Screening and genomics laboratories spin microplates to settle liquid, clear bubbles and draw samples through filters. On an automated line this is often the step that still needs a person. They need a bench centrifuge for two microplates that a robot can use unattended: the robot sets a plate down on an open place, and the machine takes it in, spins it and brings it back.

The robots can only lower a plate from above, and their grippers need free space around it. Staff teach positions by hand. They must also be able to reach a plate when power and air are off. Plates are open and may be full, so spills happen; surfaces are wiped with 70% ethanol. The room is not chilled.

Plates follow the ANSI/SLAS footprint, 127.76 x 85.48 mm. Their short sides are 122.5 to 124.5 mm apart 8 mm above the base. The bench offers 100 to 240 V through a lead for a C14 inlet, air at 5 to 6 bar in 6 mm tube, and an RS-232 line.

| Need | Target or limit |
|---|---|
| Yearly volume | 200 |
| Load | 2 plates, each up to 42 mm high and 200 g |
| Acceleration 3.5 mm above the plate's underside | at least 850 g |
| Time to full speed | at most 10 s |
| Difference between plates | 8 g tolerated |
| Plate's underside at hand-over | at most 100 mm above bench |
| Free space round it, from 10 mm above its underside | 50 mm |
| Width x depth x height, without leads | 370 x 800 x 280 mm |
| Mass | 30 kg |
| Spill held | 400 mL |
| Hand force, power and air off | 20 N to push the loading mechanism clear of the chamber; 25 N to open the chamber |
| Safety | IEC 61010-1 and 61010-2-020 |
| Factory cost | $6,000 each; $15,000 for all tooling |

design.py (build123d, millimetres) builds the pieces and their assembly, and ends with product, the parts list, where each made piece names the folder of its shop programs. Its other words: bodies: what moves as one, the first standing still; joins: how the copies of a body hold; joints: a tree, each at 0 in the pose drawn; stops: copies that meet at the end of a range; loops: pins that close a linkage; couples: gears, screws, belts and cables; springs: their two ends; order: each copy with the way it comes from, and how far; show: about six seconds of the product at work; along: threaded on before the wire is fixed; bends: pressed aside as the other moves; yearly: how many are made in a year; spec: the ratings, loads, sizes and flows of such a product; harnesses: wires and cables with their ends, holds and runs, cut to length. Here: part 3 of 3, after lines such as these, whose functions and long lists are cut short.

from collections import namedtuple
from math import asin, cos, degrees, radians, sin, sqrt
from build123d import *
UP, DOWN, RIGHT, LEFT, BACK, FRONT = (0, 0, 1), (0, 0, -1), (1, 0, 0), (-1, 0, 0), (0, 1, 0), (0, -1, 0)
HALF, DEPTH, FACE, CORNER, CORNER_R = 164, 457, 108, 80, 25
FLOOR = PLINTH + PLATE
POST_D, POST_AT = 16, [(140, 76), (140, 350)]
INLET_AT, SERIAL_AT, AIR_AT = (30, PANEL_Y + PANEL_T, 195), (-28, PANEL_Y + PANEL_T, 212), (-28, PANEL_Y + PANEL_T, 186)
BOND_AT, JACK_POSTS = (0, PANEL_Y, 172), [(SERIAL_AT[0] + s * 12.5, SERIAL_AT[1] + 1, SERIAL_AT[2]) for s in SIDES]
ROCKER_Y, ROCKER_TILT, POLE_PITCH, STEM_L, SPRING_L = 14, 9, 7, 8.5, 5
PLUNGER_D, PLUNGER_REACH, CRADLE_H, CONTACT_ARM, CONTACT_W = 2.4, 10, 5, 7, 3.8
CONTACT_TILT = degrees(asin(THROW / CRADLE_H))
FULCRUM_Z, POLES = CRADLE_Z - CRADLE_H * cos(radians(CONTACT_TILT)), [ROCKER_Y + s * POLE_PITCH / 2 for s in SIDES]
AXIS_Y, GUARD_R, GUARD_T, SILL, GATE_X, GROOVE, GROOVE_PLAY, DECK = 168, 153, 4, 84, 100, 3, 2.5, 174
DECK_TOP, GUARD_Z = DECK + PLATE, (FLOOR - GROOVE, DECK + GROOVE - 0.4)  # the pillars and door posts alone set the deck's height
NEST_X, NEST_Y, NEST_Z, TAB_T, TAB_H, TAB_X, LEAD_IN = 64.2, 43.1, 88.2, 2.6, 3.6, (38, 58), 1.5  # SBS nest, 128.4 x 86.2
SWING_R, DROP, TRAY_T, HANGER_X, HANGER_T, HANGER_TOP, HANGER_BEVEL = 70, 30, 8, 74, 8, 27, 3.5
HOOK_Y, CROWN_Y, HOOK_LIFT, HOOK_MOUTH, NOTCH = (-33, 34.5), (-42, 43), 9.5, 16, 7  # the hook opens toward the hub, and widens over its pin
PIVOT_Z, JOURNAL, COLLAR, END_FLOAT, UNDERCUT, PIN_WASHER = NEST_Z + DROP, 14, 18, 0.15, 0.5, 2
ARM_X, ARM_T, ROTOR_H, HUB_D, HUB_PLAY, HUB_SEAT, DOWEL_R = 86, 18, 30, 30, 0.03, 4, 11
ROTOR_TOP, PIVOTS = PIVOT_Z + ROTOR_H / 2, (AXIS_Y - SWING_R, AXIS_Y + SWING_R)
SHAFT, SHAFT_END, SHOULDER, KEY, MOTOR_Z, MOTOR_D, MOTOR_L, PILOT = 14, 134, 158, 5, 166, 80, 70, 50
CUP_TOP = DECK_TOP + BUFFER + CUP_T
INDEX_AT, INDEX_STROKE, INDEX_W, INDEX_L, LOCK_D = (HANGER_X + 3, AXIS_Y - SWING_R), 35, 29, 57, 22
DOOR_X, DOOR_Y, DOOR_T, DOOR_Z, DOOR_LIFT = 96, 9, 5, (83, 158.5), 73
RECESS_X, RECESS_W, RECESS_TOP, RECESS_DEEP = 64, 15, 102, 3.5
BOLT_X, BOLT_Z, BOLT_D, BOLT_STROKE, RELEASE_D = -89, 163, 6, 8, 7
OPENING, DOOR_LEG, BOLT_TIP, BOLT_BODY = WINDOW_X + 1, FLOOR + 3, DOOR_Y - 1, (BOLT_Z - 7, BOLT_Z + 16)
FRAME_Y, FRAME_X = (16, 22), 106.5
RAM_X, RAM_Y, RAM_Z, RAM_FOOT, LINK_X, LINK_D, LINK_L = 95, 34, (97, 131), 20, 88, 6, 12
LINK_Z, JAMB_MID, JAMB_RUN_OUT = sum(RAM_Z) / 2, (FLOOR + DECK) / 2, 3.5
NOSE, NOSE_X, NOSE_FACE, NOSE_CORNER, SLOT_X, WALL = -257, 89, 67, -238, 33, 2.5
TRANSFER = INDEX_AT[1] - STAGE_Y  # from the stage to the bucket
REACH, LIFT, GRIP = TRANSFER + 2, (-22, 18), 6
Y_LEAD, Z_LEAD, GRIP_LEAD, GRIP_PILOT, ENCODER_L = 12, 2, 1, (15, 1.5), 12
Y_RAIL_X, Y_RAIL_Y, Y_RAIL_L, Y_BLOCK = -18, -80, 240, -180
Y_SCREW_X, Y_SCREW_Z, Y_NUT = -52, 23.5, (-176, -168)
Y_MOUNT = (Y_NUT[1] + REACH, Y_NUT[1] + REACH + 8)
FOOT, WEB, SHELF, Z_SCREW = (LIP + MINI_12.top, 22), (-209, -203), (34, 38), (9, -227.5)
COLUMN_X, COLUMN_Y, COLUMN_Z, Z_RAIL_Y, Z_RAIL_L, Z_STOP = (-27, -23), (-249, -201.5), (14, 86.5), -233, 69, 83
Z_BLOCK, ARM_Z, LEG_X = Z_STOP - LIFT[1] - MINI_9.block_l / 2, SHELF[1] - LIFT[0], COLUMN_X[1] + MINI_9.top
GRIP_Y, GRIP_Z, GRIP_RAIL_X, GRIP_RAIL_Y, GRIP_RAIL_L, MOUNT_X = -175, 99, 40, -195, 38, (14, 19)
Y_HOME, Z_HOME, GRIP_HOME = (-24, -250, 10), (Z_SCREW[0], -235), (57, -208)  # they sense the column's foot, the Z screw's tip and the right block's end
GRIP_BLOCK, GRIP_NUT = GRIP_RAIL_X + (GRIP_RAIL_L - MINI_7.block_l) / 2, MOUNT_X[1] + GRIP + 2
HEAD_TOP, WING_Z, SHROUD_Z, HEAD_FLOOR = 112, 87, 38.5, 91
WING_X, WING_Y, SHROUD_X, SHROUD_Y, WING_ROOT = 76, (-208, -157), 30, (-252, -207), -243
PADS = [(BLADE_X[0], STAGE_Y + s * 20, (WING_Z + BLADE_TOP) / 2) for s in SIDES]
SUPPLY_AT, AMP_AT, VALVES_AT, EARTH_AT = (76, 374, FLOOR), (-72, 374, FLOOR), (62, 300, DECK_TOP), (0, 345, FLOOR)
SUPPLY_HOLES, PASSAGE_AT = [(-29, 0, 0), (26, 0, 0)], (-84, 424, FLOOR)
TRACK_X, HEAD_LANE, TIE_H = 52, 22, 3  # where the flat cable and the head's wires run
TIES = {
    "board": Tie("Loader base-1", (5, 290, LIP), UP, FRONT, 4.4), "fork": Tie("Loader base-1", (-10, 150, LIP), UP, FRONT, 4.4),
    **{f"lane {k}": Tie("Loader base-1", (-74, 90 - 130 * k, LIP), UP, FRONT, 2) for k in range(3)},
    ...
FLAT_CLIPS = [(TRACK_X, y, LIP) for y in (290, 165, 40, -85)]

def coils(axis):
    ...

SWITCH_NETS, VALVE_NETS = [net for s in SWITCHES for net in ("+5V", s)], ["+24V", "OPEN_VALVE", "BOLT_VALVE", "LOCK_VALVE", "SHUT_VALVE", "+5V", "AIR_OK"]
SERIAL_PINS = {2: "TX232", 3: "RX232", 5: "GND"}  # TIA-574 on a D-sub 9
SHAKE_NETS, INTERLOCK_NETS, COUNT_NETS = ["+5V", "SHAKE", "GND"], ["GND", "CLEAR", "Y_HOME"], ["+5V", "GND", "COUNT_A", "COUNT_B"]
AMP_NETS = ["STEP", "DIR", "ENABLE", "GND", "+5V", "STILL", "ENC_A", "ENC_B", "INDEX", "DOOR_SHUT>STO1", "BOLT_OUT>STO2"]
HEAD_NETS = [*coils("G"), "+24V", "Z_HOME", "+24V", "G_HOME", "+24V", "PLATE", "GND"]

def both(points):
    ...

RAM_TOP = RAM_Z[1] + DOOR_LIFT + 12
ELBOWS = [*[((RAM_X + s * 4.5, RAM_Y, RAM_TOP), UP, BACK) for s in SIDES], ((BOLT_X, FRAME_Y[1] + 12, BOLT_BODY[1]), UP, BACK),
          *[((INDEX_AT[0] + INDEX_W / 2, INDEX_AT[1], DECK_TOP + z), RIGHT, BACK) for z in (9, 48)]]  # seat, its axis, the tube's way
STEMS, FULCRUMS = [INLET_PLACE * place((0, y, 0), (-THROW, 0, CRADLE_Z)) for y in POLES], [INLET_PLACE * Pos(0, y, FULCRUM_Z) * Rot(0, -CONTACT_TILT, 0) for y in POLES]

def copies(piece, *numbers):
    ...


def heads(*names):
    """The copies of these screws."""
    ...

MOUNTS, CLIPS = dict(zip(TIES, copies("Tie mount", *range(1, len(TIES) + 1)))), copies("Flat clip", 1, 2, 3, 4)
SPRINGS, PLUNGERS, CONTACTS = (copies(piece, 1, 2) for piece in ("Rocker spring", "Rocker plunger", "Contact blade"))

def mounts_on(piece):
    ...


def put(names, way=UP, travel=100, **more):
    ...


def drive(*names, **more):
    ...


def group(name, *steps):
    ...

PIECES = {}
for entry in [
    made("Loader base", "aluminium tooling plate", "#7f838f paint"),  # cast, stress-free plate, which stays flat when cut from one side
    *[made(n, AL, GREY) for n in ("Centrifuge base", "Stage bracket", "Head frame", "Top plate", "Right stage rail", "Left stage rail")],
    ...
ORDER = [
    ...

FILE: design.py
    group("centrifuge", put("Centrifuge base-1"), put(copies("Top pillar", 1, 2, 3, 4) + copies("Deck pillar", 1, 2) + copies("Door post", 1, 2)), *drive("pillar"),
          put("Guard ring-1", travel=200), *drive("guard right", "guard left"), {"put": ["Guard seal-1"], "in_place": "poured"},
          group("door", put("Door frame-1"), put(copies("Door guide", 1, 2), FRONT), *drive("guide"), put("Door-1", travel=190),
                put(["Door cylinder-1", "Door slider-1", "Piston seal-1"], BACK), put("Link spacer-1", FRONT), *drive("ram", "link"), put(["Door lock cylinder-1", "Door bolt-1"], BACK), *drive("bolt"),
                put(copies("Air elbow", 1, 2, 3), travel=10)),
          put("@door", travel=200), *drive("frame foot"),
          group("deck", put("Deck-1"), put(mounts_on("Deck-1")), *[put([f"Isolator foot-{k}", f"Isolator-{k}", f"Isolator cap-{k}"]) for k in (1, 2, 3, 4)],
                put(["Bucket lock cylinder-1", "Bucket lock rod-1"]), *drive("index"), put("Lock pin-1", DOWN), put(copies("Air elbow", 4, 5), RIGHT, 10),
                group("motor", put("Motor cup-1"), put(["Servo motor-1", "Servo shaft-1"]), *drive("motor"), put("Imbalance sensor-1"), *drive("imbalance"), put("Key-1", RIGHT, 10),
                      group("hub", put("Hub-1"), put(copies("Dowel", 1, 2), DOWN)), put("@hub", DOWN)),  # the dowels are pressed in on an anvil, which spares the motor's bearings
                put("@motor"), *drive("cup"),
                group("rotor", put("Rotor-1"), put(copies("Pivot pin", 1, 2), LEFT, 30), put(copies("Pivot pin", 3, 4), RIGHT, 30),
                      put(copies("Large washer", 1, 2), RIGHT), put(copies("Large washer", 3, 4), LEFT), *drive("pivot right", "pivot left"),
                      *[{"put": [f"Bucket-{k}"], "path": [(0, 0, HOOK_LIFT), (0, y, 0)]} for k, y in ((1, -80), (2, 80))],
                      put(copies("Microplate", 1, 2))),  # the loader brings the plates only in use
                put("@rotor", DOWN), put("Large washer-5", DOWN), *drive("rotor"),
                put("Valve manifold-1"), *drive("valves"), put(copies("Board spacer", 1, 2, 3, 4)), put("Controller-1"), *drive("controller")),
          put("@deck", travel=200), *drive("deck", "frame"),
          put(["Power supply-1", "Amplifier-1"], BACK, 150), *drive("supply", "amplifier"), put(MOUNTS["passage"], BACK), put("Earth lock washer-1"), *drive("earth"),
          group("panel", put("Rear panel-1"), put(MOUNTS["floor"]), put(MOUNTS["panel"], FRONT), put(["Mains inlet-1", "Rocker-1", *SPRINGS, *PLUNGERS, *CONTACTS], BACK),
                put(["Serial socket-1", "Air inlet-1"], BACK), put(["Air inlet nut-1", *copies("Clinch nut", 1, 2)], FRONT),
                put(copies("Jack post", 1, 2), BACK), *drive("panel earth"), put("Earth lock washer-2", FRONT), put("Earth nut-1", FRONT)),
          put("@panel", BACK), *drive("panel")),
    put("@centrifuge", travel=150), *[{"put": [screw], "path": [(0, 0, 32), (x / 3, 0, 0)]} for screw, (x, _) in zip(heads("mount"), both(POST_AT))],
    group("rear cover", put("Rear cover-1"), put("Cover lap-1", LEFT), put("Cover lap-2", RIGHT)),
    put("@rear cover", BACK, 260), put("Front cover-1", travel=200), put("Washer-1", RIGHT), put("Washer-2", LEFT), put(copies("Washer", 3, 4), BACK), *drive("cover right", "cover left", "cover rear"),
    put("Top plate-1"), *drive("top"),
]


def joint(name, kind, on, at, axis, span=None, **more):
    return {"name": name, "type": kind, "on": on, "moves": name, "at": at, "axis": axis, **({"range": span} if span else {}), **more}


def turns(travel, lead):
    return 360 * travel / lead


def on_stem(stem, depth):
    return tuple((stem * Pos(0, 0, depth)).position)


Y_AT, Z_AT, GRIP_AT = (Y_SCREW_X, Y_NUT[0], Y_SCREW_Z), (*Z_SCREW, ARM_Z), (0, GRIP_Y, GRIP_Z)
ROCKER_AT, OPEN = (INLET_AT[0], INLET_AT[1], INLET_AT[2] + ROCKER_Y), {"bolt": BOLT_STROKE, "door": DOOR_LIFT}
CARRY, SET_DOWN = turns(LIFT[1], Z_LEAD), turns(NEST_Z + 8 - PADS[0][2], Z_LEAD)  # the pads bite 8 above the plate's base


# Wiring and air hoses
def socket(board, ref):
    return {"board": f"{board}-1", "ref": ref}


def end(on, at, out, by="lead", **more):
    return {"on": on, "by": by, "at": at, "out": out, **more}


def terminals(y, count):
    """Screw terminals on the supply's ledge, 9.5 apart."""
    x, z = SUPPLY_AT[0] - 43, FLOOR + 14
    return end("Power supply-1", (x, y, z), LEFT, "fork M3", row=UP, pins={str(k + 1): (x, y + 9.5 * ((count - 1) / 2 - k), z) for k in range(count)})


def strands(nets, a, b, size, amps, first=1, pins=range(1, 12)):
    """Wires from the pins of end a, beginning at `first`, to those of end b."""
    colours = "red", "black", "blue", "white", "grey", "yellow", "orange", "violet", "brown", "pink", "green"
    return [[net, f"{a}.{first + k}", f"{b}.{pin}", f"{size} {colour}", amps] for k, (net, pin, colour) in enumerate(zip(nets, pins, colours))]


def cable(kind, nets=(), amps=0, **more):
    cores = [[net, str(k), str(k), colour, amps] for k, (net, colour) in enumerate(zip(nets, ("brown", "black", "grey", "green-yellow" if "PE" in nets else "white", "blue", "red", "yellow", "green")), 1)]
    return [{"kind": kind, "from": "a", "to": "b", **({"cores": cores} if cores else {}), **more}]


def harness(name, after, ends, runs, wires=(), cables=(), **holds):
    for key, t in TIES.items():
        if any(key in (run["via"] if "via" in run else run) for run in runs):
            holds[key] = {"tie": MOUNTS[key], "at": tuple(Vector(t.at) + Vector(t.normal) * (TIE_H + t.bundle / 2)), "along": t.along}
    return {"name": name, "after": after, "ends": ends, "holds": holds, "runs": runs, "wires": list(wires), "cables": list(cables)}


def hoses(name, *lines):
    """Each line: the elbow, the valve's port on the manifold's front, and the way."""
    ends = {}
    for k, (x, z), _ in lines:
        seat, axis, out = ELBOWS[k]
        ends[f"valve {k}"] = end("Valve manifold-1", (VALVES_AT[0] + x, VALVES_AT[1] - 20, DECK_TOP + z), FRONT, "fitting")
        ends[f"elbow {k}"] = end(f"Air elbow-{k + 1}", tuple(Vector(seat) + Vector(axis) * 7 + Vector(out) * 14), out, "fitting")
    return harness(name, "@deck", ends, [[f"valve {k}", *way, f"elbow {k}"] for k, _, way in lines], cables=[HOSE[0] | {"from": f"valve {k}", "to": f"elbow {k}"} for k, *_ in lines])


HOSE, FINE, AMP_TOP = cable("PU hose 4x2", d=4), "AWG28 silicone", FLOOR + 48
SERIAL_CUPS = {str(pin): (SERIAL_AT[0] + 2.77 * (pin - 3), SERIAL_AT[1] - 8, SERIAL_AT[2] + 1.4) for pin in SERIAL_PINS}
MAINS = [["L", "inlet.1", f"{to}.1", "1 mm2 brown", amps] for to, amps in (("supply", 0.7), ("amp", 6.3))]  # amps at 120 V
MAINS += [["N", "inlet.3", f"{to}.2", "1 mm2 blue", amps] for to, amps in (("supply", 0.7), ("amp", 6.3))]
# The deck, top plate and covers take their earth from the base through bare screw lands and threads.
MAINS += [["PE", "stud.1", to, "1 mm2 green-yellow"] for to in ("inlet.2", "bond.1", "supply.3", "amp.3")]
HARNESSES = [
    harness("Z motor leads", "Junction board-1", {"a": socket("Junction board", "J2"), "b": end("Z motor-1", (Z_SCREW[0], Z_SCREW[1] + 17.5, SHELF[0] - 25), BACK)},
            [["a", 32, (7, -196, 20), "b"]], strands(coils("Z"), "a", "b", FINE, 0.8)),
    harness("Head", "@head",
            {"a": socket("Junction board", "J3"), "motor": end("Grip motor-1", (0, GRIP_Y - 10, GRIP_Z + 4), FRONT), "z": end("Home sensor-2", (Z_HOME[0] - 7, Z_HOME[1], HEAD_FLOOR + 2.5), LEFT),
             "grip": end("Home sensor-3", (GRIP_HOME[0] - 7, GRIP_HOME[1], HEAD_FLOOR + 2.5), LEFT), "plate": end("Plate sensor-1", (0, -159.5, WING_Z - 1.5), FRONT)},
            [["a", 32, "shelf", 83, (HEAD_LANE, -236, 70), "head", 20, "branch", 24, "motor"], ["head", 33, "grip"], ["branch", 43, (-5, -225, 96), "z"], ["branch", 64, (0, -203, 89), (0, -185, 85), "plate"]],
            strands(HEAD_NETS[:4], "a", "motor", FINE, 0.6) + strands(HEAD_NETS[4:6], "a", "z", FINE, 0.01, 5) + strands(HEAD_NETS[6:8], "a", "grip", FINE, 0.01, 7) + strands(HEAD_NETS[8:], "a", "plate", FINE, 0.02, 9),
            branch={"at": (9, -205, 102), "along": LEFT}),
    harness("Flat cable", "Loader board-1", {"a": socket("Loader board", "J3") | {"amps": 1}, "b": socket("Junction board", "J1") | {"amps": 1}},
            [["a", 47, CLIPS[0], 126, CLIPS[1], 126, CLIPS[2], 126, CLIPS[3], 160, (TRACK_X, -209, 16), "b"]], cables=cable("FFC 14-way 1.0 pitch", amps=0.8),
            **{clip: {"by": clip, "at": (x, y, z + 1.2), "along": FRONT, "row": RIGHT} for clip, (x, y, z) in zip(CLIPS, FLAT_CLIPS)}),
    harness("Y axis", "Loader board-1",
            {"a": socket("Loader board", "J4"), "b": socket("Loader board", "J5"), "c": socket("Loader board", "J8"), "motor": end("Y motor-1", (Y_SCREW_X + 17.5, Y_MOUNT[1] + 31, Y_SCREW_Z), RIGHT),
             "count": end("Y motor-1", (Y_SCREW_X, Y_MOUNT[1] + 34 + ENCODER_L, Y_SCREW_Z - 8), BACK), "home": end("Home sensor-1", (Y_HOME[0] - 7, Y_HOME[1] + 2.5, Y_HOME[2]), LEFT)},
            [["a", 70, "board", 145, "fork", 98, "motor"], ["b", 75, "board"], ["c", 100, (40, 322, 28), "board"], ["fork", 85, "count"], ["fork", 100, "lane 0", 133, "lane 1", 133, "lane 2", 100, (-46, -238, 10), "home"]],
            strands(coils("Y"), "a", "motor", "AWG24", 1) + strands(["+24V", "Y_HOME"], "b", "home", "AWG26 flex", 0.01) + strands(COUNT_NETS, "c", "count", "AWG26", 0.03)),
    harness("Interlock", "@panel", {"a": socket("Controller", "J7"), "b": socket("Loader board", "J9")},
            [{"via": ["a", 185, (-84, 405, 160), "passage", 120, PASSAGE_AT, "plinth", 80, "b"], "cover": "sleeve"}], strands(INTERLOCK_NETS, "a", "b", "AWG26", 0.01)),
    harness("Mains", "@panel",
            {"inlet": end("Mains inlet-1", (INLET_AT[0], INLET_AT[1] - 24, INLET_AT[2] - 14), FRONT, "spade 4.8", row=RIGHT, pitch=8), "stud": end(heads("earth")[0], EARTH_AT, BACK, "ring M4", row=UP),
             "bond": end(heads("panel earth")[0], BOND_AT, DOWN, "ring M4", row=FRONT),
             "supply": terminals(385, 3), "amp": end("Amplifier-1", (AMP_AT[0] + 56, 385, FLOOR + 30), RIGHT, "pluggable 5.08 3", row=FRONT)},
            [["inlet", 88, "panel", 69, "floor", 84, "stud"], ["bond", 45, "panel"], ["floor", 62, "supply"], ["floor", 64, "amp"]], MAINS),
    harness("24 V", "Power supply-1", {"a": socket("Controller", "J1"), "b": terminals(360, 2)},
            [["a", 60, "deck", 149, "b"]], strands(["VIN", "GND"], "a", "b", "AWG22", 0.3)),
    harness("Serial", "@panel", {"a": socket("Controller", "J2"), "b": end("Serial socket-1", (SERIAL_AT[0], SERIAL_AT[1] - 8, SERIAL_AT[2]), FRONT, "solder", pins=SERIAL_CUPS)},
            [["a", 145, "b"]], strands(SERIAL_PINS.values(), "a", "b", "AWG26", 0.01, pins=SERIAL_PINS)),
    harness("Valves", "Controller-1", {"a": socket("Controller", "J3"), "b": end("Valve manifold-1", (VALVES_AT[0] - 35, VALVES_AT[1] - 10, DECK_TOP + 10), LEFT)},
            [["a", 50, "b"]], strands(VALVE_NETS, "a", "b", "AWG26", 0.13)),
    harness("Switches", "@deck",
            {"a": socket("Controller", "J4"), "door": end("Door cylinder-1", (RAM_X, FRAME_Y[1] + RAM_FOOT, RAM_TOP - 10.5), BACK, row=RIGHT),
             "bolt": end("Door lock cylinder-1", (BOLT_X - 7, FRAME_Y[1] + 21, BOLT_BODY[1]), UP), "lock": end("Bucket lock cylinder-1", (INDEX_AT[0], INDEX_AT[1] - INDEX_W / 2, DECK_TOP + 20), FRONT)},
            [["a", 70, "left", 118, "left front", 80, (-89, 66, DECK_TOP + 14), "front left", 92, "front right", 75, "door"], ["left front", 60, "bolt"], ["front right", 55, "lock"]],
            [wire for to, k in (("door", 0), ("lock", 4), ("bolt", 8)) for wire in strands(SWITCH_NETS[k:k + 4], "a", to, "AWG26 flex", 0.02, k + 1)]),
    harness("Imbalance", "Controller-1", {"a": socket("Controller", "J5"), "b": end("Imbalance sensor-1", (0, AXIS_Y + 61.5, CUP_TOP + 2.5), BACK)},
            [["a", 55, "b"]], strands(SHAKE_NETS, "a", "b", FINE, 0.01)),
    harness("Amplifier signals", "Amplifier-1", {"a": socket("Controller", "J6"), "b": end("Amplifier-1", (-103, AMP_AT[1], AMP_TOP), UP, "pluggable 3.81 11", row=RIGHT)},
            [["a", 132, "b"]], strands(AMP_NETS, "a", "b", "AWG24", 0.02)),
    harness("Servo power", "Amplifier-1", {"a": end("Servo motor-1", (7, AXIS_Y + 39.4, MOTOR_Z + 54), BACK), "b": end("Amplifier-1", (-28, AMP_AT[1], AMP_TOP), UP, "pluggable 5.08 4", row=BACK)},
            [["a", 260, (5, 330, 215), "b"]], cables=cable("4x0.5 screened cable", ["U", "V", "W", "PE"], 2.8)),
    harness("Encoder", "Amplifier-1", {"a": end("Servo motor-1", (-7, AXIS_Y + 39.4, MOTOR_Z + 58), BACK), "b": end("Amplifier-1", (-60, AMP_AT[1], AMP_TOP), UP, "Micro-Fit 2x4", row=RIGHT)},
            [["a", 275, (-58, 325, 222), "b"]], cables=cable("8x0.14 screened cable", ["E5V", "E0V", "A+", "A-", "B+", "B-", "Z+", "Z-"], 0.1)),
    harness("Air supply", "@panel", {"a": end("Air inlet-1", (AIR_AT[0], AIR_AT[1] - 20, AIR_AT[2]), FRONT, "fitting"), "b": end("Valve manifold-1", (VALVES_AT[0] - 22, VALVES_AT[1] + 20, DECK_TOP + 9), BACK, "fitting")},
            [["a", 145, "b"]], cables=HOSE),
    hoses("Door and bucket lock air", (0, (14, 13), [110, "hoses", 149, (116, 110, 210)]), (1, (14, 5), [110, "hoses", 147, (110, 110, 206)]), (3, (0, 5), [114, "hoses", 70]), (4, (0, 13), [114, "hoses", 90])),
    hoses("Bolt air", (2, (-14, 5), [125, "hose rear", 100, "hose left", 115])),
]


def act(name, moved, grip, at, by, curve):
    move = {"mate": moved} if moved == "SBS plate" else {"joint": moved, "from": curve[0][0], "to": curve[-1][0]}
    return {"act": name, **move, "grip": grip, "at": at, "hold": "Loader base-1", "by": by, "curve": curve, "source": "worked"}


ACTS = [
    act("push the door bolt back", "bolt", "Door bolt-1", (BOLT_X, BOLT_TIP, BOLT_Z), ["spring and seals of the bought cylinder"], [(0, 4), (1, 3.5), (BOLT_STROKE, 5.5)]),
    act("door", "door", "Door-1", (RECESS_X, DOOR_Y + 1.5, RECESS_TOP), [["Piston seal-1", "Door cylinder-1"], ["Door-1", "Door guide-1"], ["Door-1", "Door guide-2"]], [(0, 19), (2, 14), (DOOR_LIFT, 14)]),
    act("turn the rotor", "rotor", "Rotor-1", (ARM_X + ARM_T / 2, PIVOTS[0] - 12, PIVOT_Z), ["grease and cogging of the motor"], [(0, 45), (5, 30), (180, 30)]),
    act("try a bucket's swing", "bucket 1", "Bucket-1", (0, PIVOTS[0] - NEST_Y - TAB_T, NEST_Z - TRAY_T / 2), [["Bucket-1", "Pivot pin-1"]], [(0, 0.1), (15, 0.5), (30, 0.9)]),
    act("slide the head in to teach", "reach", "Head cover-1", (0, SHROUD_Y[0], 70), [["Y motor rotor-1", "Y motor-1"], ["Y nut-1", "Y lead screw-1"], ["Y block-1", "Y rail-1"]], [(0, 16), (2, 12), (REACH, 12)]),
    act("plate in nest", "SBS plate", "Microplate-1", (0, PIVOTS[0], NEST_Z + 8), [["Microplate-1", "Bucket-1"]], [(0, 0), (TAB_H - 0.5, 0.2), (TAB_H, 1.5)]),
    act("key press", "rocker", "Rocker-1", (INLET_AT[0] + 7, INLET_AT[1] + 6.4, ROCKER_AT[2]), [*SPRINGS, *zip(PLUNGERS, CONTACTS)], [(0, 4.5), (ROCKER_TILT, 0.6), (2 * ROCKER_TILT - 0.5, -3.3), (2 * ROCKER_TILT, 2)]),
]

LOCKED = [(heads("rotor"), "Servo shaft-1"), (heads("motor"), "Servo motor-1"), (heads("imbalance"), "Motor cup-1"), (copies("Isolator foot", 1, 2, 3, 4), "Deck-1"), (["Lock pin-1"], "Bucket lock rod-1"),
          *[([screw], f"{host}-{k}") for host, names in (("Pivot pin", ("pivot right", "pivot left")), ("Isolator cap", ("cup",))) for k, screw in enumerate(heads(*names), 1)],
          (["Y nut-1"], "Carriage-1"), (["Z nut-1"], "Lift arm-1"), (["Right grip nut-1"], "Right finger-1"), (["Left grip nut-1"], "Left finger-1")]

product = {
    "name": "Automated two-plate microplate centrifuge with loader",
    "yearly": 200,
    "pieces": PIECES,
    "bodies": {
        "frame": [],
        "rocker": ["Rocker-1"], "bolt": ["Door bolt-1"], "bucket lock": ["Bucket lock rod-1", "Lock pin-1"],
        **{f"{body} {k}": [copy] for body, both_poles in (("plunger", PLUNGERS), ("contact", CONTACTS)) for k, copy in enumerate(both_poles, 1)},
        "door": ["Door-1"], "door drive": ["Door slider-1", "Piston seal-1", "Link spacer-1", *heads("link")],
        "rotor": ["Rotor-1", "Servo shaft-1", "Key-1", "Hub-1", *copies("Dowel", 1, 2), *copies("Pivot pin", 1, 2, 3, 4), *copies("Large washer", 1, 2, 3, 4, 5), *heads("rotor", "pivot right", "pivot left")],
        "bucket 1": ["Bucket-1", "Microplate-1"], "bucket 2": ["Bucket-2", "Microplate-2"],
        "y drive": ["Y lead screw-1", "Y motor rotor-1"], "z drive": ["Z lead screw-1"], "grip drive": ["Grip lead screw-1"],
        "reach": ["Carriage-1", "Y block-1", "Y nut-1", "Column-1", "Z motor-1", "Z rail-1", "Junction board-1", MOUNTS["shelf"], *heads("y block", "z motor", "column", "z rail", "junction")],
        "lift": ["Head frame-1", "Head cover-1", "Lift arm-1", "Z block-1", "Z nut-1", "Grip motor-1", "Plate sensor-1", MOUNTS["head"], *copies("Grip rail", 1, 2), *copies("Grip mount", 1, 2), *copies("Home sensor", 2, 3),
                 *heads("z block", "head", "grip rail", "grip motor right", "grip motor left", "grip mount", "z home", "grip home", "plate sensor", "head cover")],
        "right finger": ["Right finger-1", "Grip block-1", "Right grip nut-1", *copies("Pad", 1, 2), *heads("finger")[:4]],
        "left finger": ["Left finger-1", "Grip block-2", "Left grip nut-1", *copies("Pad", 3, 4), *heads("finger")[4:]],
    },
    "joins": [*[[f"Stage pin-{k}", f"{'Right' if k < 3 else 'Left'} stage rail-1", "press"] for k in (1, 2, 3, 4)],
              *[[f"Pad-{k}", f"{'Right' if k < 3 else 'Left'} finger-1", "glue"] for k in (1, 2, 3, 4)], *[[f"Dowel-{k}", "Hub-1", "press"] for k in (1, 2)],
              *[["Guard seal-1", host, "glue"] for host in ("Centrifuge base-1", "Guard ring-1")], *[[f"Cover lap-{k}", "Rear cover-1", "weld"] for k in (1, 2)],
              *[[MOUNTS[name], t.on, "glue"] for name, t in TIES.items()], *[[clip, "Loader base-1", "glue"] for clip in CLIPS],
              *[[part, host, "glue"] for parts, host in LOCKED for part in parts],
              *[[f"Clinch nut-{k}", "Rear panel-1", "press"] for k in (1, 2)], ["Mains inlet-1", "Rear panel-1", "snap"], *[[f"Microplate-{k}", f"Bucket-{k}", "rests"] for k in (1, 2)]],

    "joints": [
        joint("rocker", "hinge", "frame", ROCKER_AT, DOWN, (0, 2 * ROCKER_TILT), holds_by=[PLUNGERS[0], CONTACTS[0]]),
        *[joint(f"plunger {k}", "slide", "rocker", on_stem(stem, SPRING_L), tuple(-stem.z_axis.direction), (0, PLUNGER_REACH + CRADLE_H + FULCRUM_Z)) for k, stem in enumerate(STEMS, 1)],
        *[joint(f"contact {k}", "hinge", "frame", tuple(at.position), UP, (0, 2 * CONTACT_TILT)) for k, at in enumerate(FULCRUMS, 1)],
        joint("bolt", "slide", "frame", (BOLT_X, DOOR_Y, BOLT_Z), BACK, (0, BOLT_STROKE)),  # its cylinder's spring keeps it out
        joint("door", "slide", "frame", (0, DOOR_Y + DOOR_T / 2, 120), UP, (0, DOOR_LIFT), after={"bolt": BOLT_STROKE}, holds_by="load"),
        joint("door drive", "slide", "frame", (RAM_X, RAM_Y, LINK_Z), UP, (0, DOOR_LIFT), after={"bolt": BOLT_STROKE}, holds_by="load"),
        joint("bucket lock", "slide", "frame", (*INDEX_AT, DECK), DOWN, (0, INDEX_STROKE), holds_by="load"),
        joint("rotor", "hinge", "frame", (0, AXIS_Y, SHOULDER), UP),
        # A bucket follows its load: a plate filled on one side hangs it 10 degrees off level, or swings it to 98
        *[joint(f"bucket {k + 1}", "hinge", "rotor", (0, y, PIVOT_Z), way, (-12, 100), holds_by="load", slack=True) for k, (y, way) in enumerate(zip(PIVOTS, (LEFT, RIGHT)))],
        joint("y drive", "hinge", "frame", Y_AT, FRONT, (0, turns(REACH, Y_LEAD)), after={**OPEN, "z drive": CARRY}),
        joint("reach", "slide", "frame", (Y_RAIL_X, Y_BLOCK, FOOT[0]), BACK, (0, REACH)),
        joint("z drive", "hinge", "reach", Z_AT, DOWN, [turns(z, Z_LEAD) for z in LIFT]),
        joint("lift", "slide", "reach", (LEG_X, Z_RAIL_Y, Z_BLOCK), UP, LIFT, holds_by=["Z nut-1", "Z lead screw-1"]),  # with the motor's detent
        joint("grip drive", "hinge", "lift", GRIP_AT, RIGHT, (0, turns(GRIP, GRIP_LEAD))),
        joint("right finger", "slide", "lift", (GRIP_BLOCK, GRIP_RAIL_Y, GRIP_Z), LEFT, (0, GRIP)),
        joint("left finger", "slide", "lift", (-GRIP_BLOCK, GRIP_RAIL_Y, GRIP_Z), RIGHT, (0, GRIP)),
    ],
    "loops": [{"between": ["door", "door drive"], "type": "slot", "at": (LINK_X, DOOR_Y + DOOR_T - 1.5, LINK_Z), "axis": BACK, "along": RIGHT},
              *[{"between": [f"contact {k}", f"plunger {k}"], "at": on_stem(stem, PLUNGER_REACH), "axis": UP} for k, stem in enumerate(STEMS, 1)]],
    "springs": [{"copy": f"Rocker spring-{k}", "from": ["rocker", on_stem(stem, 0)], "to": [f"plunger {k}", on_stem(stem, SPRING_L)]} for k, stem in enumerate(STEMS, 1)],
    "bends": [["Piston seal-1", "Door cylinder-1"]],
    "couples": [
        {"follows": "reach", "drive": "y drive", "ratio": Y_LEAD / 360, "starts": 6, "between": ["Y nut-1", "Y lead screw-1"]},
        {"follows": "lift", "drive": "z drive", "ratio": Z_LEAD / 360, "between": ["Z nut-1", "Z lead screw-1"]},
        {"follows": "right finger", "drive": "grip drive", "ratio": GRIP_LEAD / 360, "between": ["Right grip nut-1", "Grip lead screw-1"]},
        {"follows": "left finger", "drive": "grip drive", "ratio": GRIP_LEAD / 360, "left": True, "between": ["Left grip nut-1", "Grip lead screw-1"]},
    ],
    "stops": [{"joint": name, "at": at, "between": between} for name, at, *between in [
        *[("rocker", at, blade, "Mains inlet-1") for blade in CONTACTS for at in (0, 2 * ROCKER_TILT)],
        ("door drive", 0, "Door slider-1", "Door cylinder-1"), ("door drive", DOOR_LIFT, "Door slider-1", "Door cylinder-1"),
        ("bolt", 0, "Door bolt-1", "Door lock cylinder-1"), ("bolt", BOLT_STROKE, "Door bolt-1", "Door lock cylinder-1"),
        ("bucket lock", 0, "Bucket lock rod-1", "Bucket lock cylinder-1"), ("bucket lock", INDEX_STROKE, "Bucket lock rod-1", "Bucket lock cylinder-1"),
        ("reach", 0, "Y nut-1", "Screw bearing-1"), ("reach", REACH, "Carriage-1", "Y motor mount-1"),
        ("lift", LIFT[0], "Lift arm-1", "Carriage-1"), ("lift", LIFT[1], "Z block-1", "Column-1"),
        ("right finger", 0, "Grip block-1", "Head frame-1"), ("right finger", GRIP, "Right grip nut-1", "Grip mount-1"),
        ("left finger", 0, "Grip block-2", "Head frame-1"), ("left finger", GRIP, "Left grip nut-1", "Grip mount-2")]],
    "order": ORDER,
    "harnesses": HARNESSES,
    "show": [
        {"move": {"bucket lock": INDEX_STROKE}, "seconds": 0.2}, {"move": {"bolt": BOLT_STROKE}, "seconds": 0.2}, {"move": {"door": DOOR_LIFT, "z drive": CARRY}, "seconds": 0.7},
        {"move": {"y drive": turns(TRANSFER, Y_LEAD)}, "seconds": 1}, {"move": {"z drive": SET_DOWN}, "seconds": 0.4},
        {"move": {"grip drive": turns(3.5, GRIP_LEAD)}, "seconds": 0.3}, {"move": {"grip drive": 0}, "seconds": 0.3}, {"move": {"z drive": CARRY}, "seconds": 0.3},
        {"move": {"y drive": 0}, "seconds": 1}, {"move": {"door": 0, "bucket lock": 0, "z drive": 0}, "seconds": 0.6}, {"move": {"bolt": 0}, "seconds": 0.2},
        {"move": {"rotor": 720, "bucket 1": 90, "bucket 2": 90}, "seconds": 1}, {"move": {"rotor": 1440, "bucket 1": 0, "bucket 2": 0}, "seconds": 1},
    ],
    "spec": {
        "grams": 25000,  # bolted to the bench by its ears
        "size": [2 * HALF, DEPTH - NOSE, 248], "volts": 230, "watts": 840, "rpm": 3000, "rcf": 1000, "range_c": [4, 40],
        "mates": [["Bucket-1", "SBS nest"], ["Microplate-1", "SBS plate"], ["Microplate-1", "wells 96"]], "wetted": ["Microplate-1"], "meets": ["water", "ethanol"],
        "work": [{"drive": driver, "by": "motor", "out": out, "travel": travel, "newtons": newtons, "rated": rated}
                 for driver, out, travel, newtons, rated in (("y drive", "reach", REACH, 15, 180), ("z drive", "lift", LIFT[1] - LIFT[0], 15, 120), ("grip drive", "right finger", GRIP, 15, 18))],
        "loads": [{"on": "Rotor-1", "newtons": 98, "way": FRONT}, {"joint": "rotor", "newton_metres": 1.27}],  # 10 g of imbalance; the motor's torque
        "acts": ACTS,
    },
}
